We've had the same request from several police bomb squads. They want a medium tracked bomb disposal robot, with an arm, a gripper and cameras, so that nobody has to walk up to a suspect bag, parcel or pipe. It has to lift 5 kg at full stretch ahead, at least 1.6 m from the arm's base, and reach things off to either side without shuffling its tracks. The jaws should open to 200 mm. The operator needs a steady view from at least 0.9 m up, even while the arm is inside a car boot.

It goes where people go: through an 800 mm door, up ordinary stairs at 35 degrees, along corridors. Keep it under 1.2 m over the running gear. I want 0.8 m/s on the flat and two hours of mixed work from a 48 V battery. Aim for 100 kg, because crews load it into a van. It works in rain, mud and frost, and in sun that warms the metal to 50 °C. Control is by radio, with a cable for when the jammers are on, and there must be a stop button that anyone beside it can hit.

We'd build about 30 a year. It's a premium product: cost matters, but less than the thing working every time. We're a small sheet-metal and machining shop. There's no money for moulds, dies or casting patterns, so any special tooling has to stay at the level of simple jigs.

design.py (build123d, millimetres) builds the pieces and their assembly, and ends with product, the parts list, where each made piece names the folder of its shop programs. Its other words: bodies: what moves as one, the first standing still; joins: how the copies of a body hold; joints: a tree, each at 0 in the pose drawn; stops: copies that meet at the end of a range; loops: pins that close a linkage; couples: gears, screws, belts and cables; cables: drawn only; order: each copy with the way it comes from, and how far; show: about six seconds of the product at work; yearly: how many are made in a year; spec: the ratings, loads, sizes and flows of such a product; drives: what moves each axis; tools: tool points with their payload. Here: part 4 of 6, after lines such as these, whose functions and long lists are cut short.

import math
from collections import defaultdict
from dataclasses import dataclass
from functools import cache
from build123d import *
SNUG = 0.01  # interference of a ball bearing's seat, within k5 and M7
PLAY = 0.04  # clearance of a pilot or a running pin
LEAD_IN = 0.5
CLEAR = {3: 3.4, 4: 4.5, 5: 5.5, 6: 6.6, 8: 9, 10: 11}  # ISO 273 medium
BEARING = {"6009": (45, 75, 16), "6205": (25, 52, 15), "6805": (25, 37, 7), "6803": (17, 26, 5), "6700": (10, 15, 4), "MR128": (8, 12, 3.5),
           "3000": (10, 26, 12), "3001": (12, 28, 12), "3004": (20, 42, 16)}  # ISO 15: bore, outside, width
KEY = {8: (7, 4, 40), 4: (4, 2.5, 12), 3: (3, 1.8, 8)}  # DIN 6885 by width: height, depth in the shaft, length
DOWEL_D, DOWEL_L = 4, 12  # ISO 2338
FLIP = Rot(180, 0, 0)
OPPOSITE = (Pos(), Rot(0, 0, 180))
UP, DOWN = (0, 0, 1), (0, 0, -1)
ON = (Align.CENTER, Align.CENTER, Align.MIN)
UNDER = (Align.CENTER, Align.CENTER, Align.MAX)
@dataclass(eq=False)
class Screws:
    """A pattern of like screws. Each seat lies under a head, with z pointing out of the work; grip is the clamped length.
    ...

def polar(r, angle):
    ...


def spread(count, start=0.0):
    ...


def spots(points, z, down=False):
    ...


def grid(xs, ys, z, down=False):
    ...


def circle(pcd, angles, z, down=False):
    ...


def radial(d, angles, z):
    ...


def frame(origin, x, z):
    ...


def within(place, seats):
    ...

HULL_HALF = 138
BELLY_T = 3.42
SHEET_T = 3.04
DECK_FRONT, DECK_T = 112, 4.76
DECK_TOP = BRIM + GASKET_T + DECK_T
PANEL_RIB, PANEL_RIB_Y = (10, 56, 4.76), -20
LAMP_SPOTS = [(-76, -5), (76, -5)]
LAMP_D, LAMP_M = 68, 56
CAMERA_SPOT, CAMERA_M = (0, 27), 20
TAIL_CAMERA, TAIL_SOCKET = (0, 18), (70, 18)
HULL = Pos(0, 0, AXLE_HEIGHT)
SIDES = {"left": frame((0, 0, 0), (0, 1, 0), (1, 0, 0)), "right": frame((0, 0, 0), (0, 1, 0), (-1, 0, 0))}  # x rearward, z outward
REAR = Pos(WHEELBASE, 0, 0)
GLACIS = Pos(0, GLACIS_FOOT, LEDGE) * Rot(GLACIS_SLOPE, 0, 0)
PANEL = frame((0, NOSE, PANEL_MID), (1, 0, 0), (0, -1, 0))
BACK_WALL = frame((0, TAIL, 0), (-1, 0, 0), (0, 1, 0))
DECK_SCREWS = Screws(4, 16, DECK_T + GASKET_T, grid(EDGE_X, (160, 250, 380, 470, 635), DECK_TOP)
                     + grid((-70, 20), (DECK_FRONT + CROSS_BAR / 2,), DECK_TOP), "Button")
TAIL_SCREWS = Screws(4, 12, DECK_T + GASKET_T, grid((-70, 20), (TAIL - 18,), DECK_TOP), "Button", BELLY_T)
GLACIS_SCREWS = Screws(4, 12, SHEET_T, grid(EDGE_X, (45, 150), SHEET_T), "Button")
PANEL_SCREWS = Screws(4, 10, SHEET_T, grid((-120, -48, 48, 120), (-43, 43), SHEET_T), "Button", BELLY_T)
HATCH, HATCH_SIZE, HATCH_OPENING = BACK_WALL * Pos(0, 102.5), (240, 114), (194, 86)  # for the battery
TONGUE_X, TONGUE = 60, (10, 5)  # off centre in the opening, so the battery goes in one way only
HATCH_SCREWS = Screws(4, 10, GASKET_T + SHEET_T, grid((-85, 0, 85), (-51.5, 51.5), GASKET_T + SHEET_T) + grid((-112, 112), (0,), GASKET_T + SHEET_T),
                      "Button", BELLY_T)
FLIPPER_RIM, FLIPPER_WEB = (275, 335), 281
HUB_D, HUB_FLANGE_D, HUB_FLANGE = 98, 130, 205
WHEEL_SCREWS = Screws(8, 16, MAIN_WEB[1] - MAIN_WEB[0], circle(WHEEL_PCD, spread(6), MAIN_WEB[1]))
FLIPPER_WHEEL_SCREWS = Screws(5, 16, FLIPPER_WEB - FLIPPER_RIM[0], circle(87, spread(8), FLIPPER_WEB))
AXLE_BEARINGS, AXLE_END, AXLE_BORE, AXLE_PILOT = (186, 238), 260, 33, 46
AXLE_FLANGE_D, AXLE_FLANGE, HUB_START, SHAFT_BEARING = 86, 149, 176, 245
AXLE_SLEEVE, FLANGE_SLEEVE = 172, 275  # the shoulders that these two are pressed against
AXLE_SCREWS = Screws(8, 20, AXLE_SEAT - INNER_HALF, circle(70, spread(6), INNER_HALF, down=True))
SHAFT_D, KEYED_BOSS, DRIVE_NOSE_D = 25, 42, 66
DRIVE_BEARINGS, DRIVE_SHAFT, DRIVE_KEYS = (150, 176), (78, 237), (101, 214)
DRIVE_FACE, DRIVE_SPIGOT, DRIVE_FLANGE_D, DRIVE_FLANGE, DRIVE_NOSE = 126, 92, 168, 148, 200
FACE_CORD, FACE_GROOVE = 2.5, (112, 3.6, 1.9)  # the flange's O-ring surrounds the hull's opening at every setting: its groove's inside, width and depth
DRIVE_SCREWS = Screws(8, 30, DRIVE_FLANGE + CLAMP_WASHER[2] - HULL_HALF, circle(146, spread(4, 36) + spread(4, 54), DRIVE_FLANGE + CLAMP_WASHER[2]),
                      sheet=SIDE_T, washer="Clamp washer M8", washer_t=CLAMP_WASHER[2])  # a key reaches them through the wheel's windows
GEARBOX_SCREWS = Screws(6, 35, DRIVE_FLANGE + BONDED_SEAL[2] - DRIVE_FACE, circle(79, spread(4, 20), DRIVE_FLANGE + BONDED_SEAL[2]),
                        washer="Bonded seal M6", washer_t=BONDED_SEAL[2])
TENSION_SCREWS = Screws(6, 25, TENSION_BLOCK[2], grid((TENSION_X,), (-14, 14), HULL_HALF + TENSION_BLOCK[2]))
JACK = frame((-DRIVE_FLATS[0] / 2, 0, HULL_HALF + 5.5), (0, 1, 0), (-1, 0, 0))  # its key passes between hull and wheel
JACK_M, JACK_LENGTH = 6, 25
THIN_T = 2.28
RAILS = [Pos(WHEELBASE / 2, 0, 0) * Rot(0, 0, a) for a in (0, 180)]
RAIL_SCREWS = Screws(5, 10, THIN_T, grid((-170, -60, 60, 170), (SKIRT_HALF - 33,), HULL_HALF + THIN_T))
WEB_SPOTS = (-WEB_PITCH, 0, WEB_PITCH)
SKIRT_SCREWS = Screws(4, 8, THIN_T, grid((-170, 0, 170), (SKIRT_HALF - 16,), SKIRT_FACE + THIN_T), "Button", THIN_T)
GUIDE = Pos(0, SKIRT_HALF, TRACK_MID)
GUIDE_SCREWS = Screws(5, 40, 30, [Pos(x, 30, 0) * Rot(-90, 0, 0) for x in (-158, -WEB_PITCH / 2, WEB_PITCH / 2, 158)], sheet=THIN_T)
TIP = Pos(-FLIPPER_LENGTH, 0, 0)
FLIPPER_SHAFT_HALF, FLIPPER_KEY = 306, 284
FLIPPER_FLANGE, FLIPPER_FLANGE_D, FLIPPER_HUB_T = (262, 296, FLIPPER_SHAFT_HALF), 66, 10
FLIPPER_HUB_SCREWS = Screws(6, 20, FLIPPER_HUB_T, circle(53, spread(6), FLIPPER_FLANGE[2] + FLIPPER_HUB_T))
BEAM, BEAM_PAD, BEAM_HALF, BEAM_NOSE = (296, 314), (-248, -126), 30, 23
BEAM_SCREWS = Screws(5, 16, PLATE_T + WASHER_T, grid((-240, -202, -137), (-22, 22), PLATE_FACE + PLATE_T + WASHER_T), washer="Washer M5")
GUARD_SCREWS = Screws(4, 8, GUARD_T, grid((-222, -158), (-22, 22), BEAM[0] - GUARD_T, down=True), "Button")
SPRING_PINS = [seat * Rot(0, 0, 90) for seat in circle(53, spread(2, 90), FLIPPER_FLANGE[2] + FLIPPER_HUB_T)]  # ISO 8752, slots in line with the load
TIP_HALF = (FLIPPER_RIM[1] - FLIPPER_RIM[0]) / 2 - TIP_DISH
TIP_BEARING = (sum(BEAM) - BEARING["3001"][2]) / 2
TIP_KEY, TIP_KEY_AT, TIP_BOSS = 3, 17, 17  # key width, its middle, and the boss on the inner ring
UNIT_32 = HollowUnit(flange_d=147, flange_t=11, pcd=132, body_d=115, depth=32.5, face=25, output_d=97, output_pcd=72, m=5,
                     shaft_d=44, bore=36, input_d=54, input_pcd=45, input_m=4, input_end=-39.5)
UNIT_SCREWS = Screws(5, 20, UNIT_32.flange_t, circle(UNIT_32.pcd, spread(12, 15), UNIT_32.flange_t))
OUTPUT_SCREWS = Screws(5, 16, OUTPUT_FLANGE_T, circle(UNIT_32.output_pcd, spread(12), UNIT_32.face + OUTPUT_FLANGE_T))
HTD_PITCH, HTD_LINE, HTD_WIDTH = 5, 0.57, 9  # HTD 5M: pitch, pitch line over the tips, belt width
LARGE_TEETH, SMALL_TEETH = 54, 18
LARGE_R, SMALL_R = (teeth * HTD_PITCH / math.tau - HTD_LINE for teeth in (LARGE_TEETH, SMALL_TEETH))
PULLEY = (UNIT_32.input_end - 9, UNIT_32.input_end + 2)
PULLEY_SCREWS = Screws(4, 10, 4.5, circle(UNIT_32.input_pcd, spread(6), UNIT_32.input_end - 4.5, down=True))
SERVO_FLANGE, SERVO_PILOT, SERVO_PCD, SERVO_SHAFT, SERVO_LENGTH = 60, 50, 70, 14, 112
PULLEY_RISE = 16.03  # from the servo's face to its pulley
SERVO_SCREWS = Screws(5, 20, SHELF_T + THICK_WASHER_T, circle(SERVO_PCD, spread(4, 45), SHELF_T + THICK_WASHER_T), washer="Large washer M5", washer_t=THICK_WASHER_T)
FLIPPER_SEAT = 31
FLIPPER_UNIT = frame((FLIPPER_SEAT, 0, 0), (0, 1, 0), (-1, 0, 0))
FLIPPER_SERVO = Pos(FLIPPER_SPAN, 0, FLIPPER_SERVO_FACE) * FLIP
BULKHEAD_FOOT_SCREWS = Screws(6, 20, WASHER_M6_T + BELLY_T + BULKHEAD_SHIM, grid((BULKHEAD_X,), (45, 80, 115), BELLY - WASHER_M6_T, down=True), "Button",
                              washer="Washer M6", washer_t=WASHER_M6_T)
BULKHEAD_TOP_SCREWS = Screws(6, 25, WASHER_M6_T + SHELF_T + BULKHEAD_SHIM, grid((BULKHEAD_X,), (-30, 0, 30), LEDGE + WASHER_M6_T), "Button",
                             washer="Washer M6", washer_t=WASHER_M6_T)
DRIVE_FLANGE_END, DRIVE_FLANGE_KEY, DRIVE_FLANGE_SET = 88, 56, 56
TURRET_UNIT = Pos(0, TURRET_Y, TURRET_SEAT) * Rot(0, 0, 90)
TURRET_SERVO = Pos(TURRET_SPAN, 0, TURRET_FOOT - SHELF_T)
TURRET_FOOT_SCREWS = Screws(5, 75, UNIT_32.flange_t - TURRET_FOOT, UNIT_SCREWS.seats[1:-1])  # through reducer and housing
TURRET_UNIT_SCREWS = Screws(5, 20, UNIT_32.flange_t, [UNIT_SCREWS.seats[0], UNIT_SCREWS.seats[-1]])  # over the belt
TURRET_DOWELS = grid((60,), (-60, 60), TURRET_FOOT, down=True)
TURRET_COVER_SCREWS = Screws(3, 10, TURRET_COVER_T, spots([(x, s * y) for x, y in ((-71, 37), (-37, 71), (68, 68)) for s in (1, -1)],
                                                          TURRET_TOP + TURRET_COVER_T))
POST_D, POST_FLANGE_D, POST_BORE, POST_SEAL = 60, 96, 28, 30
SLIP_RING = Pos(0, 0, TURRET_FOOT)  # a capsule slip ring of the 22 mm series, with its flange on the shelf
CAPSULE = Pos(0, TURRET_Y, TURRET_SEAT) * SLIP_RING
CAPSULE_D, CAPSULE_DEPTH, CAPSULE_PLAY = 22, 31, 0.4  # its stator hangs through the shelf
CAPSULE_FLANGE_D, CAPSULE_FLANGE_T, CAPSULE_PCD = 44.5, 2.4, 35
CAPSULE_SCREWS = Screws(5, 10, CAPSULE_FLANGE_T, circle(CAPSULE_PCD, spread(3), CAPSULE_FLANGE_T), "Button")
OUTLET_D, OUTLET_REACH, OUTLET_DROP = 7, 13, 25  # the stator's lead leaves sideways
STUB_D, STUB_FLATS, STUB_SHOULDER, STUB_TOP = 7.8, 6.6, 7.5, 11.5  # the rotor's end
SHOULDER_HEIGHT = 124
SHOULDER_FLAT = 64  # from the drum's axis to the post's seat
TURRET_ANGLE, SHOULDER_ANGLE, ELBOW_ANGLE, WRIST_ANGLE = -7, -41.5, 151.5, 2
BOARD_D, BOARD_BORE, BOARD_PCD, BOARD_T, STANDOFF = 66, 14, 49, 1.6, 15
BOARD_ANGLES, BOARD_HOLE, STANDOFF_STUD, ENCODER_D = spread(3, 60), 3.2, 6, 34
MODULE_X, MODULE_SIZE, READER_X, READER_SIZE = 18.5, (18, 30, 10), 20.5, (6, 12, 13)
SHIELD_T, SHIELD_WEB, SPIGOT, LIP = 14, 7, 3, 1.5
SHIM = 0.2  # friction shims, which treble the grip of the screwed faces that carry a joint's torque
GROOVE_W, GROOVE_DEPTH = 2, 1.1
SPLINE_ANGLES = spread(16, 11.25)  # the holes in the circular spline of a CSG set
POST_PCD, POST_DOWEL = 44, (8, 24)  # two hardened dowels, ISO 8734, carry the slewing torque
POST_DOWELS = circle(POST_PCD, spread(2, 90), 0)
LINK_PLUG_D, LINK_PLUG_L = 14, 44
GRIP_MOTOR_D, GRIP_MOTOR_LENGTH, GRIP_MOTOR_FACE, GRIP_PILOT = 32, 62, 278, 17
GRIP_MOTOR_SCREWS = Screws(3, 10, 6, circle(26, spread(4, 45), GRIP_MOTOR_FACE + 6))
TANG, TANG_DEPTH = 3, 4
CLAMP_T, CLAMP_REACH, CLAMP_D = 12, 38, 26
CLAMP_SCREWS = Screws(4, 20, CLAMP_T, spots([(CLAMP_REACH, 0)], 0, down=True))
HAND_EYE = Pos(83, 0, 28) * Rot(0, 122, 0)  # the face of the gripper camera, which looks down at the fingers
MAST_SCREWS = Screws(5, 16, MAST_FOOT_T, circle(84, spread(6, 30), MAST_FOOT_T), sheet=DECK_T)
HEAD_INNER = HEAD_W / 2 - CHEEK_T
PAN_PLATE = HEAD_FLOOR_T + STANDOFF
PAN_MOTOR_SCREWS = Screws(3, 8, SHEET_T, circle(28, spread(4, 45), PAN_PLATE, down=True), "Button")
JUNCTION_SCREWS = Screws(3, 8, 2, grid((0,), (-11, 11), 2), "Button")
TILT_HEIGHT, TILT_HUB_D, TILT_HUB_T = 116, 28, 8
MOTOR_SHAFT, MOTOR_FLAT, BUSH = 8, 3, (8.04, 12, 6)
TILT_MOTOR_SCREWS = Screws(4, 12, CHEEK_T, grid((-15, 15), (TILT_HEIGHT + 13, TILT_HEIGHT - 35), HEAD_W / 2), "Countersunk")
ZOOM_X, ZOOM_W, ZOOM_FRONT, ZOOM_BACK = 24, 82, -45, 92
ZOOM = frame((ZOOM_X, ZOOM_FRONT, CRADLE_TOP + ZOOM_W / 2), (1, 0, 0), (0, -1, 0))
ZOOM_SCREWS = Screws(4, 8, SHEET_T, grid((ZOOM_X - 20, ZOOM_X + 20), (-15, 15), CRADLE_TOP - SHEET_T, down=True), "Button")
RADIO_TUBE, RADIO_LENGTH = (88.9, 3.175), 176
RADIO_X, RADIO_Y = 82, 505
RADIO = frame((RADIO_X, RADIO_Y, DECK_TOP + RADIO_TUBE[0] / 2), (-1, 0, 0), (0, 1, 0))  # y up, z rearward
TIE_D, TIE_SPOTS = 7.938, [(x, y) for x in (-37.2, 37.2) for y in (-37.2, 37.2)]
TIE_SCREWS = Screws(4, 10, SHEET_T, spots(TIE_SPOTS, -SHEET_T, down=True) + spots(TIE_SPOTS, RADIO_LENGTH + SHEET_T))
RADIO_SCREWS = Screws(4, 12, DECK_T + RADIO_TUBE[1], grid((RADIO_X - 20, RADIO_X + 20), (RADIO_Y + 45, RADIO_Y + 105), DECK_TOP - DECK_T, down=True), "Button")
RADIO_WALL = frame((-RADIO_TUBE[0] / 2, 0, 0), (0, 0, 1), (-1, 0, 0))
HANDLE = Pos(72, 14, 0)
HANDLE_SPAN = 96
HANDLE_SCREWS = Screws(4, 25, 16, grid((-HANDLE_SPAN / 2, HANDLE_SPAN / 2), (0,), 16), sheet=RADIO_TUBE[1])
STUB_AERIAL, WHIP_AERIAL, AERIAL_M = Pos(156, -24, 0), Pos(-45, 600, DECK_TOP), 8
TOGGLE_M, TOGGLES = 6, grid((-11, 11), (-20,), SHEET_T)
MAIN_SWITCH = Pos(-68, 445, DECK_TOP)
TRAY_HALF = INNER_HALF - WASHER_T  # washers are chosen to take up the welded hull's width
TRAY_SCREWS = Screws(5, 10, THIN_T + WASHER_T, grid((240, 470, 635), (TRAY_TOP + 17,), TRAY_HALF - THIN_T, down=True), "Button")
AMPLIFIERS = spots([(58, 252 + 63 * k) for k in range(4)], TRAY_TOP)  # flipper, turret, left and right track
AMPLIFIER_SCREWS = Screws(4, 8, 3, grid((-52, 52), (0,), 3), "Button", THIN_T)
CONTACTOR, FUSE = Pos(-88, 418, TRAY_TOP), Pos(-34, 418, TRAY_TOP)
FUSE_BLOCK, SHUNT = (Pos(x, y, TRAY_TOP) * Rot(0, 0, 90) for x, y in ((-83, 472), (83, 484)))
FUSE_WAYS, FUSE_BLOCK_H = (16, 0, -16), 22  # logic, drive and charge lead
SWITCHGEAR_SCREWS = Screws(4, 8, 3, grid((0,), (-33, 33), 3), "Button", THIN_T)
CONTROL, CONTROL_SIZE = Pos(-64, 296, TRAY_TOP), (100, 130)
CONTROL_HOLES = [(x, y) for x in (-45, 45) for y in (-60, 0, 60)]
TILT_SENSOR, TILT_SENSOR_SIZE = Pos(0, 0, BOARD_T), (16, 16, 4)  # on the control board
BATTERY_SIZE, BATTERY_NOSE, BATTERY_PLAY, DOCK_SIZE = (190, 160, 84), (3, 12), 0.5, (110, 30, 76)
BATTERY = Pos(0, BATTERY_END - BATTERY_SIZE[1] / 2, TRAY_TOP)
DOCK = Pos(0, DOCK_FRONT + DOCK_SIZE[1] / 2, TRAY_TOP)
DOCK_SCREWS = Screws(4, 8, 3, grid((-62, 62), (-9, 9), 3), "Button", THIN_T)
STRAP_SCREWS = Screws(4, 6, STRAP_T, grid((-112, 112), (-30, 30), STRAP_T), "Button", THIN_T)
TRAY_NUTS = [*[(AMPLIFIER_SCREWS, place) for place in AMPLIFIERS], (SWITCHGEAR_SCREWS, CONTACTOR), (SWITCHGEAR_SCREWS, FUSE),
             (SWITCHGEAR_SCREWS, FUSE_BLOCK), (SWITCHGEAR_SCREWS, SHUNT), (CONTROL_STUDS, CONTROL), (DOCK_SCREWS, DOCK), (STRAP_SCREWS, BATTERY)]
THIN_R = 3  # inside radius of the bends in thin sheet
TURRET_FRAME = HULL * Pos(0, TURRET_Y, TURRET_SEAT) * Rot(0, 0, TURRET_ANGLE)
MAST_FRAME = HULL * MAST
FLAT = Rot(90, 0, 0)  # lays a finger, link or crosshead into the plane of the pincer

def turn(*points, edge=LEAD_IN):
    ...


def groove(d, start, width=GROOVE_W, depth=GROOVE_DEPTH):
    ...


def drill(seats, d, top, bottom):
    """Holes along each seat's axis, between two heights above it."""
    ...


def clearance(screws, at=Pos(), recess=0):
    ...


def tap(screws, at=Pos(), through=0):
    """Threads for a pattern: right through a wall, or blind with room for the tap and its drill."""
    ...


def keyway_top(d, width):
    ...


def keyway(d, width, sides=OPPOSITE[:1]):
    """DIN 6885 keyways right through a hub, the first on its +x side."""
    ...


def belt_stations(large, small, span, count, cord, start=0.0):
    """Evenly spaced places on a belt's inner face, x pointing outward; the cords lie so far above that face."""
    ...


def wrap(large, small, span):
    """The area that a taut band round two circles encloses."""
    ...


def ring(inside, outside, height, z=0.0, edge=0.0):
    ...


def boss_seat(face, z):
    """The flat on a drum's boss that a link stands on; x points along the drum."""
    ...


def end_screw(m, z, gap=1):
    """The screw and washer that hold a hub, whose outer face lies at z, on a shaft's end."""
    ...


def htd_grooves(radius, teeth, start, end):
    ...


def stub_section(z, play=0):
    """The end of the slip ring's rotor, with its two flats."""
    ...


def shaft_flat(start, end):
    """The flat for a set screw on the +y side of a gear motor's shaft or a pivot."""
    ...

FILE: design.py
def make_track_motor_output():
    with BuildPart() as sleeve:
        add(ring(SHAFT_D + SNUG, 40, DRIVE_FACE - DRIVE_SHAFT[0] + 2, DRIVE_SHAFT[0] - 1.8))
        keyway(SHAFT_D, 8)
    return sleeve.part


def make_servo_motor():
    with BuildPart() as case:
        Box(SERVO_FLANGE, SERVO_FLANGE, SERVO_LENGTH, align=UNDER)
        chamfer(case.edges().filter_by(Axis.Z), 3)
        Cylinder(SERVO_PILOT / 2, 3, align=ON)
        drill([Pos()], SERVO_SHAFT + 0.1, 3, -20)
        tap(SERVO_SCREWS, through=9)
    return case.part


def make_servo_shaft():
    with BuildPart() as shaft:
        add(ring(0, SERVO_SHAFT, 49.8, -19.8, edge=LEAD_IN))
        with Locations((0, 0, PULLEY_RISE)):  # its own key
            Box(keyway_top(SERVO_SHAFT, 4) - 0.3, 4, PULLEY[1] - PULLEY[0], align=(Align.MIN, Align.CENTER, Align.MIN))
    return shaft.part


def make_small_pulley():
    width = PULLEY[1] - PULLEY[0]
    with BuildPart() as pulley:
        add(ring(SERVO_SHAFT + PLAY, 2 * SMALL_R, width))
        htd_grooves(SMALL_R, SMALL_TEETH, 0, width)
        for z in (-1, width):
            add(ring(SERVO_SHAFT + PLAY, 32, 1, z))
        keyway(SERVO_SHAFT, 4)
    return pulley.part


def make_timing_belt(span, teeth):
    with BuildPart() as belt:
        with BuildSketch(Plane.XY.offset((sum(PULLEY) - HTD_WIDTH) / 2)):
            add(wrap(LARGE_R + 1.7, SMALL_R + 1.7, span))
            add(wrap(LARGE_R, SMALL_R, span), mode=Mode.SUBTRACT)
            with Locations(*[station * Pos(-0.5, 0) for station in belt_stations(LARGE_R, SMALL_R, span, teeth, HTD_LINE)]):
                Circle(1.5)
        extrude(amount=HTD_WIDTH)
    return belt.part


def unit_threads(u):
    """The tapped holes in a hollow unit's output face and input end."""
    return (Screws(u.m, 1.6 * u.m, 0, circle(u.output_pcd, spread(12), u.face)),
            Screws(u.input_m, 5.5, 0, circle(u.input_pcd, spread(6), u.input_end, down=True)))


def make_unit_housing(u):
    with BuildPart() as case:
        turn((u.shaft_d + 0.1, -u.depth), (u.body_d, -u.depth), (u.body_d, 0), (u.flange_d, 0), (u.flange_d, u.flange_t), (u.body_d, u.flange_t),
             (u.body_d, u.face - 1), (u.output_d + 0.1, u.face - 1), (u.output_d + 0.1, 2), (u.shaft_d + 0.1, 2))
        drill(circle(u.pcd, spread(12, 15), 0), CLEAR[u.m], u.flange_t, 0)
    return case.part


def make_unit_output(u):
    with BuildPart() as disc:
        turn((u.shaft_d + 0.9, 2.3), (u.output_d, 2.3), (u.output_d, u.face), (u.shaft_d + 5, u.face), (u.shaft_d + 5, u.face - 2), (u.shaft_d + 0.9, u.face - 2))
        tap(unit_threads(u)[0], through=1.6 * u.m + 1)
    return disc.part


def make_unit_input(u):
    with BuildPart() as shaft:
        turn((u.bore, u.input_end), (u.input_d, u.input_end), (u.input_d, -u.depth - 0.2), (u.shaft_d, -u.depth - 0.2), (u.shaft_d, u.face - 2.5), (u.bore, u.face - 2.5))
        tap(unit_threads(u)[1], through=6.5)
    return shaft.part


def make_circular_spline(j):
    with BuildPart() as piece:
        add(ring(j.spline[3] + 0.2, j.spline[0], j.spline[1], -j.spline[1], edge=LEAD_IN))
        drill(circle(j.spline[2], SPLINE_ANGLES, 0), CLEAR[j.spline_screws.m], 0, -j.spline[1])
    return piece.part


def make_flexspline(j):
    (length, boss, boss_t, inside, _), d = j.cup, j.spline[3] - 0.4
    with BuildPart() as cup:
        turn((d - 2, -j.spline[1]), (d, -j.spline[1]), (d, length - 4), (d - 7, length - 0.5), (boss, length - 0.5), (boss, length), (inside, length),
             (inside, length - boss_t), (boss, length - boss_t), (boss, length - 1.5), (d - 8, length - 1.5), (d - 2, length - 4.5), edge=0)
        clearance(j.cup_screws)
    return cup.part


def make_wave_generator(j):  # bored and keyed to order; it is oval, and the two splines have teeth
    d, s, w = j.spline[3] - 2.6, j.spindle, j.spline[1]
    with BuildPart() as plug:
        turn((s.d, j.hub_foot), (s.d + 12, j.hub_foot), (s.d + 12, -w), (d, -w), (d, 0), (0.92 * d, 0), (0.92 * d, -2), (0.8 * d, -2), (0.8 * d, 0), (s.d, 0))
        keyway(s.d, s.key)
    return plug.part


def make_roller_outer(j):
    with BuildPart() as piece:
        add(ring((j.ring[3] + j.ring[4]) / 2 + 0.1, j.ring[1], j.ring[2], j.seat, edge=LEAD_IN))
        clearance(j.ring_screws, recess=j.ring[2])
    return piece.part


def make_roller_inner(j):
    with BuildPart() as piece:
        add(ring(j.ring[0], (j.ring[3] + j.ring[4]) / 2, j.ring[2], j.seat, edge=LEAD_IN))
        clearance(j.hub_screws)
    return piece.part


def make_shim(inside, outside, screws):
    with BuildPart() as shim:
        add(ring(inside + 0.2, outside, SHIM))
        drill([Pos(seat.position.X, seat.position.Y) for seat in screws.seats], CLEAR[screws.m], SHIM, 0)
    return shim.part


def make_cup_shim(j):
    return make_shim(j.cup[3], j.cup[1], j.cup_screws)


def make_ring_shim(j):
    return make_shim(j.ring[0], j.ring[3] + 2 * j.threads[1] + 2, j.hub_screws)


def make_stator(m):
    """The stack, whose length is to order, stands on z = 0; the Hall sensor board lies under the lower windings."""
    coil, low, high = m.d - 2 * m.rim - 2, -m.end - 2.5, m.stack + m.end
    with BuildPart() as stator:
        turn((m.gap_d + 2, low), (coil, low), (coil, 0), (m.d, 0), (m.d, m.stack), (coil, m.stack), (coil, high), (m.gap_d + 2, high),
             (m.gap_d + 2, m.stack), (m.gap_d, m.stack), (m.gap_d, 0), (m.gap_d + 2, 0))
    return stator.part


def make_rotor(m):
    return ring(m.bore, m.gap_d - 1.2, m.stack)


def brake_posts(s):  # the brakes are ordered with these threads
    return Screws(3, STANDOFF_STUD, 0, circle(BOARD_PCD, BOARD_ANGLES, s.brake_t))


def make_brake(s):
    with BuildPart() as body:
        turn((s.d + 12.4, 0), (s.brake_d, 0), *groove(s.brake_d, 3, 2, 0.8), (s.brake_d, s.brake_t), (s.d + 12.4, s.brake_t))
        clearance(s.brake_screws)
        tap(brake_posts(s), through=STANDOFF_STUD + 1)
    return body.part


def make_brake_hub(s):
    with BuildPart() as piece:
        add(ring(s.d, s.d + 12, s.brake_t, edge=LEAD_IN))
        keyway(s.d, s.key)
    return piece.part


def make_encoder_ring(inside, width, hub_d, hub):
    """Its hub sets its height."""
    with BuildPart() as piece:
        turn((inside, -hub), (hub_d, -hub), (hub_d, 0), (ENCODER_D, 0), (ENCODER_D, width), (inside, width), edge=0)
    return piece.part


def make_block(length, width, height, radius=1.0):
    with BuildPart() as block:
        Box(length, width, height, align=ON)
        fillet(block.edges().filter_by(Axis.Y), radius)
    return block.part


def make_battery():
    length, width, height = BATTERY_SIZE
    with BuildPart() as pack:
        Box(*BATTERY_SIZE, align=ON)
        nose = pack.faces().sort_by(Axis.Y)[0]
        chamfer(nose.edges(), *BATTERY_NOSE, reference=nose)  # it rides up on the tray and into the strap
        add(make_block(*BATTERY_SIZE, THIN_R + 1), mode=Mode.INTERSECT)
        with Locations((TONGUE_X, 0, height)):  # keyway
            Box(TONGUE[0] + 5, width, TONGUE[1], align=UNDER, mode=Mode.SUBTRACT)
        with Locations(*grid((-22, 22), (width / 2,), height / 2)):  # finger grip
            Box(28, 24, 44, mode=Mode.SUBTRACT)
    return pack.part


def make_battery_dock():
    with BuildPart() as dock:
        Box(DOCK_SIZE[0] + 28, DOCK_SIZE[1], 3, align=ON)
        Box(*DOCK_SIZE, align=ON)
        clearance(DOCK_SCREWS)
    return dock.part


def make_junction_block():
    with BuildPart() as unit:
        Box(8, 29, 2, align=ON)
        Box(32, 14, 14, align=ON)
        clearance(JUNCTION_SCREWS)
    return unit.part


def make_grip_motor():
    with BuildPart() as case:
        turn((0, -GRIP_MOTOR_LENGTH), (GRIP_MOTOR_D, -GRIP_MOTOR_LENGTH), *groove(GRIP_MOTOR_D, -43, 1, 0.5), (GRIP_MOTOR_D, 0), (GRIP_PILOT, 0), (GRIP_PILOT, 2),
             (6.1, 2), (6.1, -10), (0, -10))
        tap(GRIP_MOTOR_SCREWS, Pos(0, 0, -GRIP_MOTOR_FACE), through=5)
    return case.part


def make_grip_motor_shaft():
    with BuildPart() as shaft:
        add(ring(0, 6, 19.3, -9.8))
        with Locations((0, TANG, 3.5), (0, -TANG, 3.5)):
            Box(8, TANG, 8, align=ON, mode=Mode.SUBTRACT)
    return shaft.part


def make_pan_motor():
    with BuildPart() as case:
        turn((0, 108), (36, 108), *groove(36, 40, 1, 0.5)[::-1], (36, 0), (20, 0), (20, -2.5), (MOTOR_SHAFT + 0.1, -2.5), (MOTOR_SHAFT + 0.1, 10), (0, 10))
        tap(PAN_MOTOR_SCREWS, Pos(0, 0, -PAN_PLATE - SHEET_T), through=7)
    return case.part


def make_motor_shaft(length):
    with BuildPart() as shaft:
        add(ring(0, MOTOR_SHAFT, length + 9.8, -9.8, edge=LEAD_IN))
        shaft_flat(7, length)
    return shaft.part


def make_tilt_motor():
    with BuildPart() as case:
        with Locations((0, TILT_HEIGHT - 11, HEAD_INNER)):
            Box(40, 58, 33, align=UNDER)
        with Locations(Pos(0, TILT_HEIGHT - 40, HEAD_INNER - 16.5) * FLAT):
            Cylinder(15.75, 52, align=ON)
        drill([Pos(0, TILT_HEIGHT, HEAD_INNER)], MOTOR_SHAFT + 0.1, 0, -10)
        tap(TILT_MOTOR_SCREWS, through=7)
    return case.part


def make_lamp():
    with BuildPart() as lamp:
        turn((0, -19), (LAMP_M, -19), (LAMP_M, 0), (LAMP_D + 4, 0), (LAMP_D + 4, 4), (LAMP_D - 3, 4), (LAMP_D - 3, 1.5), (0, 1.5))
    return lamp.part


def make_lens(d, z):
    with BuildPart() as lens:
        turn((0, z), (d, z), (d, z + 2), (0.6 * d, z + 3), (0, z + 3), edge=0)
    return lens.part


def make_driving_camera():
    with BuildPart() as camera:
        turn((0, -26), (CAMERA_M, -26), (CAMERA_M, 0), (30, 0), (30, 7), (16, 7), (16, 3), (0, 3))
    return camera.part


def make_zoom_camera():
    with BuildPart() as camera:
        with BuildSketch(Plane(ZOOM)):
            RectangleRounded(ZOOM_W, ZOOM_W, 5)
        extrude(amount=ZOOM_FRONT - ZOOM_BACK)
        with Locations(ZOOM):
            add(ring(ZOOM_W - 14, ZOOM_W - 6, 12))
            Cylinder(ZOOM_W / 2 - 5, 8, align=ON)
        tap(ZOOM_SCREWS, through=7)
    return camera.part


def make_hand_camera():
    with BuildPart() as camera:
        with BuildSketch(Plane(HAND_EYE)):
            SlotOverall(88, 36)
        extrude(amount=-16)
        with Locations((CLAMP_REACH - 6, 0, CLAMP_T)):
            Box(34, CLAMP_T, 11, align=(Align.MIN, Align.CENTER, Align.MIN))
        drill(within(HAND_EYE, grid((-25, 25), (0,), 0)), 24, 0, -3)
        tap(CLAMP_SCREWS, through=9)
    return camera.part


def make_microphone():
    with BuildPart() as microphone:
        with Locations((CLAMP_REACH, 0, CLAMP_T)):
            add(ring(0, 17, 20, edge=2))
        tap(CLAMP_SCREWS, through=9)
    return microphone.part


def make_whip_aerial():
    with BuildPart() as aerial:
        turn((0, -14), (AERIAL_M, -14), (AERIAL_M, 0), (16, 0), (16, 12), (12, 16), (11, 60), (8, 70), (5, 440), (0, 440), edge=0)
    return aerial.part


def make_stub_aerial():
    with BuildPart() as aerial:
        turn((0, -10), (AERIAL_M, -10), (AERIAL_M, 0), (14, 0), (14, 10), (0, 10), edge=0)
        with Locations(Pos(0, -12, 12) * Rot(-90, 0, 0)):
            add(ring(0, 20, 76, edge=2))
    return aerial.part


def make_handle():
    with BuildPart() as handle:
        with BuildSketch():
            SlotCenterToCenter(HANDLE_SPAN, 12)
        extrude(amount=22)
        Box(HANDLE_SPAN - 14, 14, 15, align=ON, mode=Mode.SUBTRACT)
        clearance(HANDLE_SCREWS, recess=8)
    return handle.part


def make_stop_button():
    with BuildPart() as button:
        turn((0, -40), (21, -40), (21, -14), (22, -14), (22, 0), (29, 0), (29, 8), (18, 8), (18, 16), (40, 16), (40, 23), (30, 28), (0, 28), edge=0)
    return button.part


def make_main_switch():
    with BuildPart() as switch:
        turn((0, -38), (19, -38), (19, -14), (CAMERA_M, -14), (CAMERA_M, 0), (34, 0), (30, 16), (14, 20), (14, 36), (0, 36), edge=0)
        with BuildSketch(Plane.XY.offset(34)):
            SlotOverall(62, 12, rotation=30)
        extrude(amount=11)
    return switch.part


def make_panel_socket():
    with BuildPart() as socket:
        turn((0, -18), (CAMERA_M, -18), (CAMERA_M, 0), (28, 0), (28, 3), (22, 3), (22, 14), (17, 14), (17, 4), (0, 4))
    return socket.part


def make_mast_plug():
    with BuildPart() as plug:
        turn((0, 14), (22, 14), (22, 5), (27, 5), (27, 20), (20, 20), (20, 42), (10, 52), (0, 52))
    return plug.part


def make_slip_ring_stator():
    with BuildPart() as stator:
        turn((0, -CAPSULE_DEPTH), (CAPSULE_D, -CAPSULE_DEPTH), (CAPSULE_D, 0), (CAPSULE_FLANGE_D, 0), (CAPSULE_FLANGE_D, CAPSULE_FLANGE_T), (0, CAPSULE_FLANGE_T))
        with Locations(*radial(0, (180,), -OUTLET_DROP)):
            Cylinder(OUTLET_D / 2, OUTLET_REACH, align=ON)
        drill([Pos()], STUB_D + 0.1, CAPSULE_FLANGE_T, -OUTLET_DROP)
        clearance(CAPSULE_SCREWS)
    return stator.part


def make_slip_ring_rotor():  # its rings, brushes and bearings are not drawn
    with BuildPart() as rotor:
        turn((0, 0.2 - OUTLET_DROP), (STUB_D, 0.2 - OUTLET_DROP), (STUB_D, STUB_SHOULDER), (0, STUB_SHOULDER), edge=0)
        extrude(stub_section(STUB_SHOULDER), STUB_TOP - STUB_SHOULDER)
    return rotor.part

def make_link_connector():
    with BuildPart() as pair:
        turn((0, 0), (8, 0), (LINK_PLUG_D, 6), *groove(LINK_PLUG_D, LINK_PLUG_L / 2), (LINK_PLUG_D, LINK_PLUG_L - 6), (8, LINK_PLUG_L), (0, LINK_PLUG_L))
    return pair.part


def make_toggle_switch():
    with BuildPart() as switch:
        turn((0, -14), (TOGGLE_M, -14), (TOGGLE_M, 0), (11, 0), (11, 2), (7, 2), (7, 7), (0, 7))
        with Locations(Pos(0, 0, 5) * Rot(25, 0, 0)):
            Cone(1.5, 2.5, 18, align=ON)
    return switch.part


def make_amplifier():
    with BuildPart() as unit:
        Box(114, 56, 3, align=ON)
        Box(94, 56, 26, align=ON)
        with Locations((0, 0, 26)):  # terminal strip
            Box(80, 12, 8, align=ON)
        clearance(AMPLIFIER_SCREWS)
    return unit.part


def make_switchgear(width, height):
    """A contactor, a fuse holder or a shunt regulator, with two studs on top."""
    with BuildPart() as unit:
        Box(20, 78, 3, align=ON)
        Box(width, 52, height, align=ON)
        with Locations((0, -15, height), (0, 15, height)):
            Cylinder(4, 6, align=ON)
        clearance(SWITCHGEAR_SCREWS)
    return unit.part


def make_fuse_block():
    with BuildPart() as unit:
        Box(20, 78, 3, align=ON)
        Box(24, 52, FUSE_BLOCK_H, align=ON)
        with Locations(*grid((0,), FUSE_WAYS, FUSE_BLOCK_H)):  # blade fuses
            Box(4, 11, 6, align=ON)
        clearance(SWITCHGEAR_SCREWS)
    return unit.part


def make_radio():
    with BuildPart() as unit:
        with Locations((RADIO_X, RADIO_Y + 78, DECK_TOP + RADIO_TUBE[1])):
            Box(60, 84, 48, align=ON)
        tap(RADIO_SCREWS, through=6)
    return unit.part


# ================================================================ where each copy goes, and in which order
PLACES, BODIES, JOINS, FASTENERS = defaultdict(list), defaultdict(list, hull=[]), [], {}
JOINTS, COUPLES, DRIVES, LOOPS = [], [], [], []
LAID_ON = "wound"  # every belt is endless: it is laid slack over its wheels on the bench, and tensioned on the robot


def point(at, local=(0, 0, 0)):
    return [round(v, 4) for v in (at * Pos(*local)).position]


def way(at, local=UP):
    return [round(v, 7) for v in (at * Pos(*local)).position - at.position]


class Bench:
    """A list of assembly steps: the robot itself, or a group that is built aside first."""

    def __init__(self, name=None):
        self.name, self.steps = name, []

    def step(self, copies, at, side, travel):
        if isinstance(side, str):
            self.steps.append({"put": copies, "in_place": side})
        elif isinstance(side, list):
            self.steps.append({"put": copies, "path": [way(at, move) for move in side]})
        else:
            self.steps.append({"put": copies, "from": way(at, side), "travel": travel} if self.steps else {"put": copies})

    def unit(self, at, *parts, side=UP, travel=150):
        """Puts the parts of one bought unit, each (piece, body) or (piece, body, its own place); returns their copies."""
        copies = []
        for piece, body, *own in parts:
            PLACES[piece].append(own[0] if own else at)
            copies.append(f"{piece}-{len(PLACES[piece])}")
            BODIES[body].append(copies[-1])
        self.step(copies, at, side, travel)
        return copies

    def put(self, piece, body, at, side=UP, on=None, by="press", travel=150):
        copy, = self.unit(at, (piece, body), side=side, travel=travel)
        JOINS.extend([copy, other, by] for other in ([on] if isinstance(on, str) else on or []))
        return copy

    def screw(self, screws, body, at, bright=False, then=()):
        """Drives a pattern of screws; then: the further moves, in the robot's frame, that lead out of a closed place."""
        name = screws.name.replace(screws.head, f"Stainless {screws.head.lower()}") if bright else screws.name
        FASTENERS[name] = screws
        for seat in within(at, screws.seats):
            if screws.washer:
                self.put(screws.washer, body, seat * Pos(0, 0, -screws.washer_t), travel=10)
            path = [(0, 0, screws.length + 12), *[way(seat.inverse(), move) for move in then]]
            self.put(name, body, seat, path if then else UP, travel=screws.length + 2)

    def nuts(self, screws, body, at, clinched_in=None, side=UP):
        """The nuts behind a thin sheet: clinched into it beforehand, or else lock nuts."""
        for seat in within(at, screws.seats):
            self.put(f"{'Clinch' if clinched_in else 'Lock'} nut M{screws.m}", body, seat * Pos(0, 0, -screws.grip - screws.sheet) * FLIP,
                     [(0, 0, 30), way((seat * FLIP).inverse(), side)] if side != UP else UP, on=clinched_in, travel=10)

    def bearing(self, number, at, inner, outer, side=UP):
        """Fits a ball bearing; inner and outer are each the body and the copy that the ring is pressed on, or None where it slides."""
        rings = self.unit(at, (f"Bearing {number} inner ring", inner[0]), (f"Bearing {number} outer ring", outer[0]), side=side)
        JOINS.extend([copy, seat[1], "press"] for copy, seat in zip(rings, (inner, outer)) if seat[1])
        return rings

    def key(self, d, width, z, body, at, sides=OPPOSITE[:1], piece="Key"):
        for side in sides:
            self.put(f"{piece} {width}", body, at * side * boss_seat(d / 2 - KEY[width][1], z), travel=KEY[width][1] + 2)

    def dowels(self, seats, body, at, pressed_in):
        for seat in within(at, seats):
            self.put("Dowel", body, seat * Pos(0, 0, -DOWEL_L / 2), on=pressed_in, travel=DOWEL_L)

    def take(self, group, at, side=UP, travel=200):
        self.steps.append({"group": group.name, "steps": group.steps})
        self.step(["@" + group.name], at, side, travel)


def with_nuts(piece, body, at, *patterns):
    """A sheet with its clinch nuts pressed in; each pattern is (screws, their frame)."""
    group = Bench(f"{coming(piece).lower()} with nuts")
    sheet = group.put(piece, body, at)
    for screws, place in patterns:
        group.nuts(screws, body, place, sheet)
    return group


def with_sleeve(piece, body, at, sleeve, shoulder):
    """A piece with its seal's wear sleeve pressed on."""
    group = Bench(f"{coming(piece).lower()} with sleeve")
    group.put(sleeve, body, at * shoulder, on=group.put(piece, body, at))
    return group


def coming(piece):
    """The name that the next copy of a piece will have."""
    return f"{piece}-{len(PLACES[piece]) + 1}"


def hinge(name, on, moves, at, reach=None, axis=UP):
    JOINTS.append({"name": name, "type": "hinge", "on": on, "moves": moves, "at": point(at), "axis": way(at, axis), **({"range": list(reach)} if reach else {})})


def drive(joint, motor, rated, peak, speed, brake=True):
    DRIVES.append({"joint": joint, "by": motor, "rated": rated, "peak": peak, "speed": speed, "brake": brake})


def build_hull(robot):
    belly = robot.put("Belly", "hull", HULL)
    for screws, place in ((PANEL_SCREWS, PANEL), (HATCH_SCREWS, HATCH)):
        robot.nuts(screws, "hull", HULL * place, belly, side=(300, 0, 0))
    robot.nuts(TAIL_SCREWS, "hull", HULL, belly, side=(300, 0, 0))
    left = robot.put("Side plate", "hull", HULL * SIDES["left"], on=belly, by="weld")  # all hull seams are TIG welded
    right = robot.put("Right side plate", "hull", HULL * SIDES["left"], DOWN, on=belly, by="weld")
    robot.put("Shelf", "hull", HULL, on=[left, right, belly], by="weld")
    robot.put("Cross bar", "hull", HULL, on=[left, right], by="weld")
    for side, plate in zip(SIDES.values(), (left, right)):
        robot.nuts(DRIVE_SCREWS, "hull", HULL * side * REAR, plate, side=(0, -80, 250))
        robot.take(with_sleeve("Front axle", "hull", HULL * side, "Axle sleeve", Pos(0, 0, AXLE_SLEEVE)), HULL * side)
        robot.screw(AXLE_SCREWS, "hull", HULL * side, then=[(0, 220, 0), (0, 0, 260)])
    for piece, spot in (("Driving camera", TAIL_CAMERA), ("Tether socket", TAIL_SOCKET)):
        through_wall(robot, piece, "hull", HULL * BACK_WALL * Pos(*spot), "Panel nut M20", BELLY_T)


def through_wall(bench, piece, body, at, nut, wall):
    """A unit that goes through a wall from outside, with its nut behind."""
    lens = {"Lamp": "Lamp lens", "Driving camera": "Driving camera lens"}.get(piece)
    bench.unit(at, (piece, body), *([(lens, body)] if lens else []), travel=60)
    bench.put(nut, body, at * Pos(0, 0, -wall) * FLIP, travel=45)


def shaft_end(bench, m, body, at, z):
    bench.put(f"End washer M{m}", body, at * Pos(0, 0, z))
    bench.screw(end_screw(m, z), body, at, bright=True)


def build_track_drive(robot, name):
    at, body, unit = HULL * SIDES[name] * REAR, f"{name} sprocket", Bench(f"{name} final drive")
    housing, shaft = ("hull", unit.put("Drive housing", "hull", at)), (body, coming("Drive shaft"))
    unit.bearing("6205", at * Pos(0, 0, DRIVE_BEARINGS[1]), shaft, housing)
    unit.put("Drive shaft", body, at, DOWN)
    unit.bearing("6205", at * Pos(0, 0, DRIVE_BEARINGS[0]), shaft, housing, DOWN)
    unit.put("Circlip 25", body, at * Pos(0, 0, DRIVE_BEARINGS[0]) * FLIP, on=shaft[1], by="snap")
    unit.put("Drive seal", "hull", at * Pos(0, 0, DRIVE_NOSE) * FLIP, DOWN, on=housing[1])
    for z in DRIVE_KEYS:
        unit.key(SHAFT_D, 8, z, body, at)
    unit.put("Drive O-ring", "hull", at * Pos(0, 0, HULL_HALF + FACE_GROOVE[2] - FACE_CORD / 2), DOWN)
    robot.take(unit, at)
    robot.screw(DRIVE_SCREWS, "hull", at)
    motor = robot.unit(at, ("Track motor", "hull"), ("Track motor output", body), side=DOWN, travel=60)
    robot.screw(GEARBOX_SCREWS, "hull", at)
    robot.put("Tension block", "hull", at)
    robot.screw(TENSION_SCREWS, "hull", at)
    robot.put("Jack screw", "hull", at * JACK * Pos(0, 0, JACK_LENGTH), travel=30)
    robot.take(with_sleeve("Rear hub", body, at, "Hub sleeve", Pos(0, 0, HUB_FLANGE) * FLIP), at)
    shaft_end(robot, 8, body, at, DRIVE_SHAFT[1] + 1)
    hinge(f"{name} track", "hull", body, Pos(point(at, (0, 0, DRIVE_BEARINGS[1]))), axis=(1, 0, 0))
    drive(f"{name} track", motor, 68, 170, 450)  # 1.9 N m x 40 x 0.9


def belt_drive(name, body, copies, unit_at, servo_at, reach, speed):
    """The joints of a hollow unit that a servo turns through a belt: 0.64 N m x 3 x 160 x 0.6, held to the unit's rating."""
    (_, output, shaft), large, motor, small, belt = copies
    hinge(name, "hull", body, unit_at * Pos(0, 0, UNIT_32.flange_t), reach)
    hinge(f"{name} input", "hull", f"{name} input", unit_at)
    hinge(f"{name} motor", "hull", f"{name} motor", Pos(servo_at.position), axis=way(unit_at))
    COUPLES.append({"follows": f"{name} input", "drive": name, "ratio": -160, "between": [shaft, output], "unit": True})
    COUPLES.append({"follows": f"{name} motor", "drive": f"{name} input", "between": [small, large], "belt": belt})
    drive(name, motor, 178, 484, speed)


def hollow_unit(name, body, at, output_at):
    unit = Bench(f"{name} reducer")
    parts = unit.unit(at, ("Reducer 32 housing", "hull"), ("Reducer 32 output", body, output_at), ("Reducer 32 input", f"{name} input"))
    pulley = unit.put("Large pulley", f"{name} input", at, DOWN)
    unit.screw(PULLEY_SCREWS, f"{name} input", at)
    return unit, parts, pulley


def servo(bench, name, at, side=DOWN):
    motor = bench.unit(at, ("Servo motor", "hull"), ("Servo shaft", f"{name} motor"), side=side)
    bench.screw(SERVO_SCREWS, "hull", at)
    return motor, bench.put("Small pulley", f"{name} motor", at * Pos(0, 0, PULLEY_RISE), on=motor[1], by="glue", travel=20)  # keyed, with retaining compound


def build_flipper_drive(robot):
    at, group = HULL * FLIPPER_UNIT, Bench("flipper drive")
    group.put("Bulkhead", "hull", at)
    unit, parts, large = hollow_unit("flippers", "flippers", at, at)
    group.take(unit, at)
    group.screw(UNIT_SCREWS, "hull", at)
    group.put("Drive flange", "flippers", at)
    group.screw(OUTPUT_SCREWS, "flippers", at)
    motor, small = servo(group, "flippers", at * FLIPPER_SERVO)
    belt = group.put("Flipper timing belt", "hull", at, LAID_ON)
    robot.take(group, HULL, [(0, 230, 0), (0, 0, 260)])
    at = HULL * SIDES["left"]
    group = Bench("flipper shaft")
    shaft = group.put("Flipper shaft", "flippers", at)
    group.key(SHAFT_D, 8, FLIPPER_SEAT - DRIVE_FLANGE_KEY, "flippers", at, OPPOSITE, "Long key")
    robot.take(group, at, DOWN, 600)
    robot.put("Set screw M6x10", "flippers", HULL * FLIPPER_UNIT * radial(SHAFT_D + SNUG, (270,), DRIVE_FLANGE_SET)[0] * Pos(0, 0, 10), travel=20)
    for number, side in enumerate(SIDES.values(), 1):
        robot.bearing("6805", HULL * side * Pos(0, 0, SHAFT_BEARING), ("flippers", shaft), ("hull", f"Front axle-{number}"))
        robot.put("Shaft seal", "hull", HULL * side * Pos(0, 0, AXLE_END) * FLIP, DOWN, on=f"Front axle-{number}")
        robot.key(SHAFT_D, 8, FLIPPER_KEY, "flippers", HULL * side, OPPOSITE)
    for screws in (BULKHEAD_FOOT_SCREWS, BULKHEAD_TOP_SCREWS):
        for seat in screws.seats:
            robot.put("Slotted shim", "hull", HULL * seat * Pos(0, 0, -screws.grip), [way(seat.inverse(), move) for move in ((20, 0, 0), (0, 280, 0), (0, 0, 260))])
        robot.screw(screws, "hull", HULL)
    belt_drive("flippers", "flippers", (parts, large, motor, small, belt), HULL * FLIPPER_UNIT, HULL * FLIPPER_UNIT * FLIPPER_SERVO, (-60, 120), 15)


def build_turret(robot):
    at = HULL * TURRET_UNIT
    motor, small = servo(robot, "turret", at * TURRET_SERVO, [(0, 0, -35), (0, 95, 0), (130, 0, 0), (0, 0, 280)])
    group, rotor_at = Bench("slip ring"), TURRET_FRAME * SLIP_RING
    _, rotor = group.unit(HULL * CAPSULE, ("Slip ring stator", "hull"), ("Slip ring rotor", "turret", rotor_at))
    group.put("Slip ring dog", "turret", rotor_at * Pos(0, 0, STUB_SHOULDER), on=rotor, by="glue", travel=20)  # the flats drive it; it goes on before the lead's plug
    robot.take(group, at)
    robot.screw(CAPSULE_SCREWS, "hull", HULL * CAPSULE)
    group = Bench("turret drive")
    group.dowels(TURRET_DOWELS, "hull", at, group.put("Turret housing", "hull", at))
    unit, parts, large = hollow_unit("turret", "turret", at, TURRET_FRAME)
    group.take(unit, at)
    group.screw(TURRET_UNIT_SCREWS, "hull", at)
    belt = group.put("Turret timing belt", "hull", at, DOWN, travel=30)
    robot.take(group, at)
    robot.screw(TURRET_FOOT_SCREWS, "hull", at)
    group = Bench("turret post")
    post = group.put("Turret post", "turret", TURRET_FRAME)
    group.put("Turret liner", "turret", TURRET_FRAME, DOWN, on=post, by="glue")
    group.put("Turret O-ring", "turret", TURRET_FRAME * Pos(0, 0, POST_SEAL + GROOVE_W / 2))
    for seat in POST_DOWELS:
        group.put("Post dowel", "turret", TURRET_FRAME * seat * Pos(0, 0, SHOULDER_HEIGHT - SHOULDER_FLAT - POST_DOWEL[1] / 2), on=post, travel=POST_DOWEL[1])
    robot.put("Turret shim", "turret", TURRET_FRAME * Pos(0, 0, UNIT_32.face))
    robot.take(group, at)
    robot.screw(OUTPUT_SCREWS, "turret", TURRET_FRAME, bright=True)
    robot.put("Turret cover", "hull", at)
    robot.screw(TURRET_COVER_SCREWS, "hull", at)
    belt_drive("turret", "turret", (parts, large, motor, small, belt), at, at * TURRET_SERVO, (-170 - TURRET_ANGLE, 170 - TURRET_ANGLE), 12)


def track_frame(name, at):
    group, rails = Bench(f"{name} track frame"), []
    lower, upper = sorted(within(at, RAILS), key=lambda rail: (rail * GUIDE).position.Z)
    rails.append(coming("Track rail"))
    group.take(with_nuts("Track rail", "hull", lower, (SKIRT_SCREWS, lower)), lower)
    rails.append(coming("Track rail"))
    for x in WEB_SPOTS:
        group.put("Rail web", "hull", lower * frame((x - THIN_T / 2, 0, 0), (0, 1, 0), (1, 0, 0)), (-1, 0, 0), on=rails, by="weld")  # TIG
    group.take(with_nuts("Track rail", "hull", upper, (SKIRT_SCREWS, upper)), upper, (0, 1, 0))
    group.put("Belt guide", "hull", lower * GUIDE, (0, 1, 0))
    group.screw(GUIDE_SCREWS, "hull", lower * GUIDE)
    group.nuts(GUIDE_SCREWS, "hull", lower * GUIDE, side=way(at, (0, 0, 100)))
    return group


def build_running_gear(robot, name, number):
    at, sprocket, idler, tip = HULL * SIDES[name], f"{name} sprocket", f"{name} idler", f"{name} tip"
    group = Bench(f"{name} front hub")
    axle, front_hub = ("hull", f"Front axle-{number}"), (idler, group.put("Front hub", idler, at))
    for z, side in zip(AXLE_BEARINGS, (DOWN, UP)):
        group.bearing("6009", at * Pos(0, 0, z), axle, front_hub, side)
    group.put("Hub seal", idler, at * Pos(0, 0, HUB_START), DOWN, on=front_hub[1])
    robot.take(group, at)
    robot.put("Circlip 45", "hull", at * Pos(0, 0, AXLE_BEARINGS[1] + BEARING["6009"][2]), on=axle[1], by="snap")
    robot.put("Outer hub seal", idler, at * Pos(0, 0, FLIPPER_RIM[0] - SPIGOT) * FLIP, DOWN, on=front_hub[1])
    track = Bench(f"{name} track")  # frame and wheels are laid into the belt, and slide on together while the jack screw is slack
    track.take(track_frame(name, at), at)
    wheels = [track.put("Main wheel", body, place) for body, place in ((idler, at), (sprocket, at * REAR))]
    main_belt = track.put("Main belt", "hull", at, LAID_ON)
    robot.take(track, at)
    for rail in RAILS:
        robot.screw(RAIL_SCREWS, "hull", at * rail, then=[way(at, (0, 0, 160))])
    for body, place in ((idler, at), (sprocket, at * REAR)):
        robot.screw(WHEEL_SCREWS, body, place, bright=True)
    robot.put("Skirt", "hull", at * RAILS[0])
    for rail in RAILS:
        robot.screw(SKIRT_SCREWS, "hull", at * rail)

    track, middle = Bench(f"{name} flipper track"), at * TIP * Pos(0, 0, sum(BEAM) / 2)
    beam, pin = ("flippers", track.put("Flipper beam", "flippers", at * TIP)), (tip, coming("Tip axle"))
    track.put("Flipper guard", "flippers", at, DOWN)
    track.screw(GUARD_SCREWS, "flippers", at)
    track.bearing("3001", at * TIP * Pos(0, 0, TIP_BEARING), pin, beam)
    track.put("Bore circlip 28", "flippers", at * TIP * Pos(0, 0, TIP_BEARING + BEARING["3001"][2]), on=beam[1], by="snap")
    track.put("Tip axle", tip, middle)
    tip_wheels = []
    for end in (middle * FLIP, middle):
        track.key(BEARING["3001"][0], TIP_KEY, TIP_KEY_AT, tip, end)
        tip_wheels.append(track.put("Tip wheel", tip, end))
        shaft_end(track, 6, tip, end, TIP_HALF)
    wheel = track.put("Flipper wheel", idler, at)
    belt = track.put("Flipper belt", "flippers", at * Rot(0, 0, 180), LAID_ON)
    robot.take(track, at)
    robot.screw(FLIPPER_WHEEL_SCREWS, idler, at, bright=True)
    flange = coming("Flipper flange")
    robot.take(with_sleeve("Flipper flange", "flippers", at, "Flange sleeve", Pos(0, 0, FLANGE_SLEEVE) * FLIP), at)
    shaft_end(robot, 8, "flippers", at, FLIPPER_FLANGE[2])
    flipper = Bench(f"{name} flipper")
    plate = flipper.put("Flipper plate", "flippers", at)
    flipper.put("Flipper hub", "flippers", at, DOWN, on=plate, by="weld")  # TIG, in a jig that takes the hub's pin holes and the plate's slots
    robot.take(flipper, at)
    for seat in SPRING_PINS:
        robot.put("Spring pin", "flippers", at * seat, on=flange, travel=50)
    robot.screw(FLIPPER_HUB_SCREWS, "flippers", at, bright=True)
    robot.screw(BEAM_SCREWS, "flippers", at, bright=True)
    hinge(idler, "hull", idler, Pos(point(at, (0, 0, AXLE_BEARINGS[1]))), axis=(1, 0, 0))
    hinge(tip, "flippers", tip, Pos(middle.position), axis=(1, 0, 0))
    COUPLES.append({"follows": idler, "drive": f"{name} track", "between": wheels, "belt": main_belt})
    COUPLES.extend({"follows": tip, "drive": idler, "between": [tip_wheel, wheel], "belt": belt} for tip_wheel in tip_wheels)


def board_on_posts(bench, piece, body, at, holes, *parts):
    for seat in spots(holes, 0):
        bench.put("Standoff", body, at * seat, travel=30)
    group, top = Bench(coming(piece).lower()), at * Pos(0, 0, STANDOFF)
    if parts:
        board = group.put(piece, body, top)
        for part, place in parts:
            group.put(part, body, top * place, on=board, by="solder")
        bench.take(group, at)
    else:
        bench.put(piece, body, top)
    bench.screw(Screws(3, 8, BOARD_T, spots(holes, BOARD_T), "Button"), body, top)


def build_electrics(robot):
    robot.take(with_nuts("Tray", "hull", HULL, *[(screws, HULL * place) for screws, place in TRAY_NUTS]), HULL, [(0, -30, 0), (0, 0, 150)])
    for side in (Pos(), Pos(0, 0, 2 * (THIN_T - TRAY_HALF))):
        seats = within(HULL * SIDES["left"], [side * seat * (FLIP if side.position.Z else Pos()) for seat in TRAY_SCREWS.seats])
        for seat in seats:
            robot.put("Washer M5", "hull", seat * Pos(0, 0, -TRAY_SCREWS.grip), tuple(way(seat.inverse())))
        robot.screw(Screws(TRAY_SCREWS.m, TRAY_SCREWS.length, TRAY_SCREWS.grip, seats, TRAY_SCREWS.head), "hull", Pos())
    for place in AMPLIFIERS:
        robot.put("Servo amplifier", "hull", HULL * place)
        robot.screw(AMPLIFIER_SCREWS, "hull", HULL * place)
    for piece, place in (("Contactor", CONTACTOR), ("Fuse", FUSE), ("Fuse block", FUSE_BLOCK), ("Shunt regulator", SHUNT)):
        robot.put(piece, "hull", HULL * place)
        robot.screw(SWITCHGEAR_SCREWS, "hull", HULL * place)
    board_on_posts(robot, "Control board", "hull", HULL * CONTROL, CONTROL_HOLES, ("Tilt sensor", TILT_SENSOR))
    robot.put("Battery dock", "hull", HULL * DOCK)
    robot.screw(DOCK_SCREWS, "hull", HULL * DOCK)
    robot.put("Battery strap", "hull", HULL * BATTERY)
    robot.screw(STRAP_SCREWS, "hull", HULL * BATTERY)

    at, panel = HULL * PANEL, Bench("front panel")
    plate = panel.put("Front panel", "hull", at)
    panel.put("Panel rib", "hull", at * Pos(0, PANEL_RIB_Y, SHEET_T), on=plate, by="weld")
    for spot in LAMP_SPOTS:
        through_wall(panel, "Lamp", "hull", at * Pos(*spot, SHEET_T), "Lamp nut", SHEET_T)
    through_wall(panel, "Driving camera", "hull", at * Pos(*CAMERA_SPOT, SHEET_T), "Panel nut M20", SHEET_T)
    robot.take(panel, at)
    robot.screw(PANEL_SCREWS, "hull", at, bright=True)
    # Sealant closes the seams of glacis, front panel, turret, radio box, the hull's clinch nuts, the shafts' end washers and the arm's fixed flanges against rain; it is not drawn
    robot.put("Glacis", "hull", HULL * GLACIS, tuple(way(GLACIS.inverse())))
    robot.screw(GLACIS_SCREWS, "hull", HULL * GLACIS)

    at, deck = HULL * RADIO, Bench("deck")
    plate = deck.put("Deck", "hull", HULL)
    deck.nuts(MAST_SCREWS, "hull", MAST_FRAME, plate)
    through_wall(deck, "Mast socket", "hull", MAST_FRAME, "Panel nut M20", DECK_T)
    deck.put("Radio box", "hull", at, (0, 1, 0))
    deck.put("Handle", "hull", at * RADIO_WALL * HANDLE)
    deck.screw(HANDLE_SCREWS, "hull", at * RADIO_WALL * HANDLE)
    deck.nuts(HANDLE_SCREWS, "hull", at * RADIO_WALL * HANDLE, side=(0, 200, 0))
    through_wall(deck, "Video aerial", "hull", at * RADIO_WALL * STUB_AERIAL, "Nut M8", RADIO_TUBE[1])
    deck.put("Radio", "hull", HULL, (0, -1, 0))
    deck.screw(RADIO_SCREWS, "hull", HULL)
    back = Bench("stop button plate")
    back.put("Radio back", "hull", at * Pos(0, 0, RADIO_LENGTH))
    through_wall(back, "Stop button", "hull", at * Pos(0, 0, RADIO_LENGTH + SHEET_T), "Panel nut M22", SHEET_T)
    for spot in TIE_SPOTS:
        deck.put("Tie bar", "hull", at * Pos(*spot), travel=200)
    deck.take(back, at)
    front = Bench("switch plate")
    front.put("Radio front", "hull", at * FLIP)
    for seat in TOGGLES:
        through_wall(front, "Toggle switch", "hull", at * FLIP * seat, "Panel nut M6", SHEET_T)
    deck.take(front, at, DOWN)
    deck.screw(TIE_SCREWS, "hull", at, bright=True)
    through_wall(deck, "Whip aerial", "hull", HULL * WHIP_AERIAL, "Nut M8", DECK_T)
    through_wall(deck, "Main switch", "hull", HULL * MAIN_SWITCH, "Panel nut M20", DECK_T)
    robot.put("Deck gasket", "hull", HULL)
    robot.take(deck, HULL)
    for screws in (DECK_SCREWS, TAIL_SCREWS):
        robot.screw(screws, "hull", HULL)


def brake_and_board(bench, s, at, fixed, rotor, output, shaft, liner_copy):
    """What sits behind every arm motor; at lies on the brake's seat and looks away from the motor."""
    bench.key(s.d, s.key, s.brake_t / 2, rotor, at)
    _, brake_hub = bench.unit(at, (f"{s.name} brake", fixed), (f"{s.name} brake hub", rotor))
    JOINS.append([brake_hub, shaft, "glue"])  # the key drives it, retaining compound keeps it in place
    bench.screw(s.brake_screws, fixed, at)
    bench.put(f"{s.name} motor encoder ring", rotor, at * Pos(0, 0, s.brake_t + 2), on=shaft, by="glue")
    inner, _ = bench.bearing(s.liner_bearing, at * Pos(0, 0, s.brake_t + 8 - BEARING[s.liner_bearing][2]), (output, None), (rotor, shaft))
    JOINS.append([inner, liner_copy, "glue"])
    bench.put(f"{s.name} output encoder ring", output, at * Pos(0, 0, s.brake_t + 9), on=liner_copy, by="glue")
    board_on_posts(bench, "Joint board", fixed, at * Pos(0, 0, s.brake_t), [polar(BOARD_PCD / 2, a) for a in BOARD_ANGLES],
                   ("Servo module", Pos(MODULE_X, 0, BOARD_T)), ("Encoder reader", Pos(READER_X, 0, 0) * FLIP))
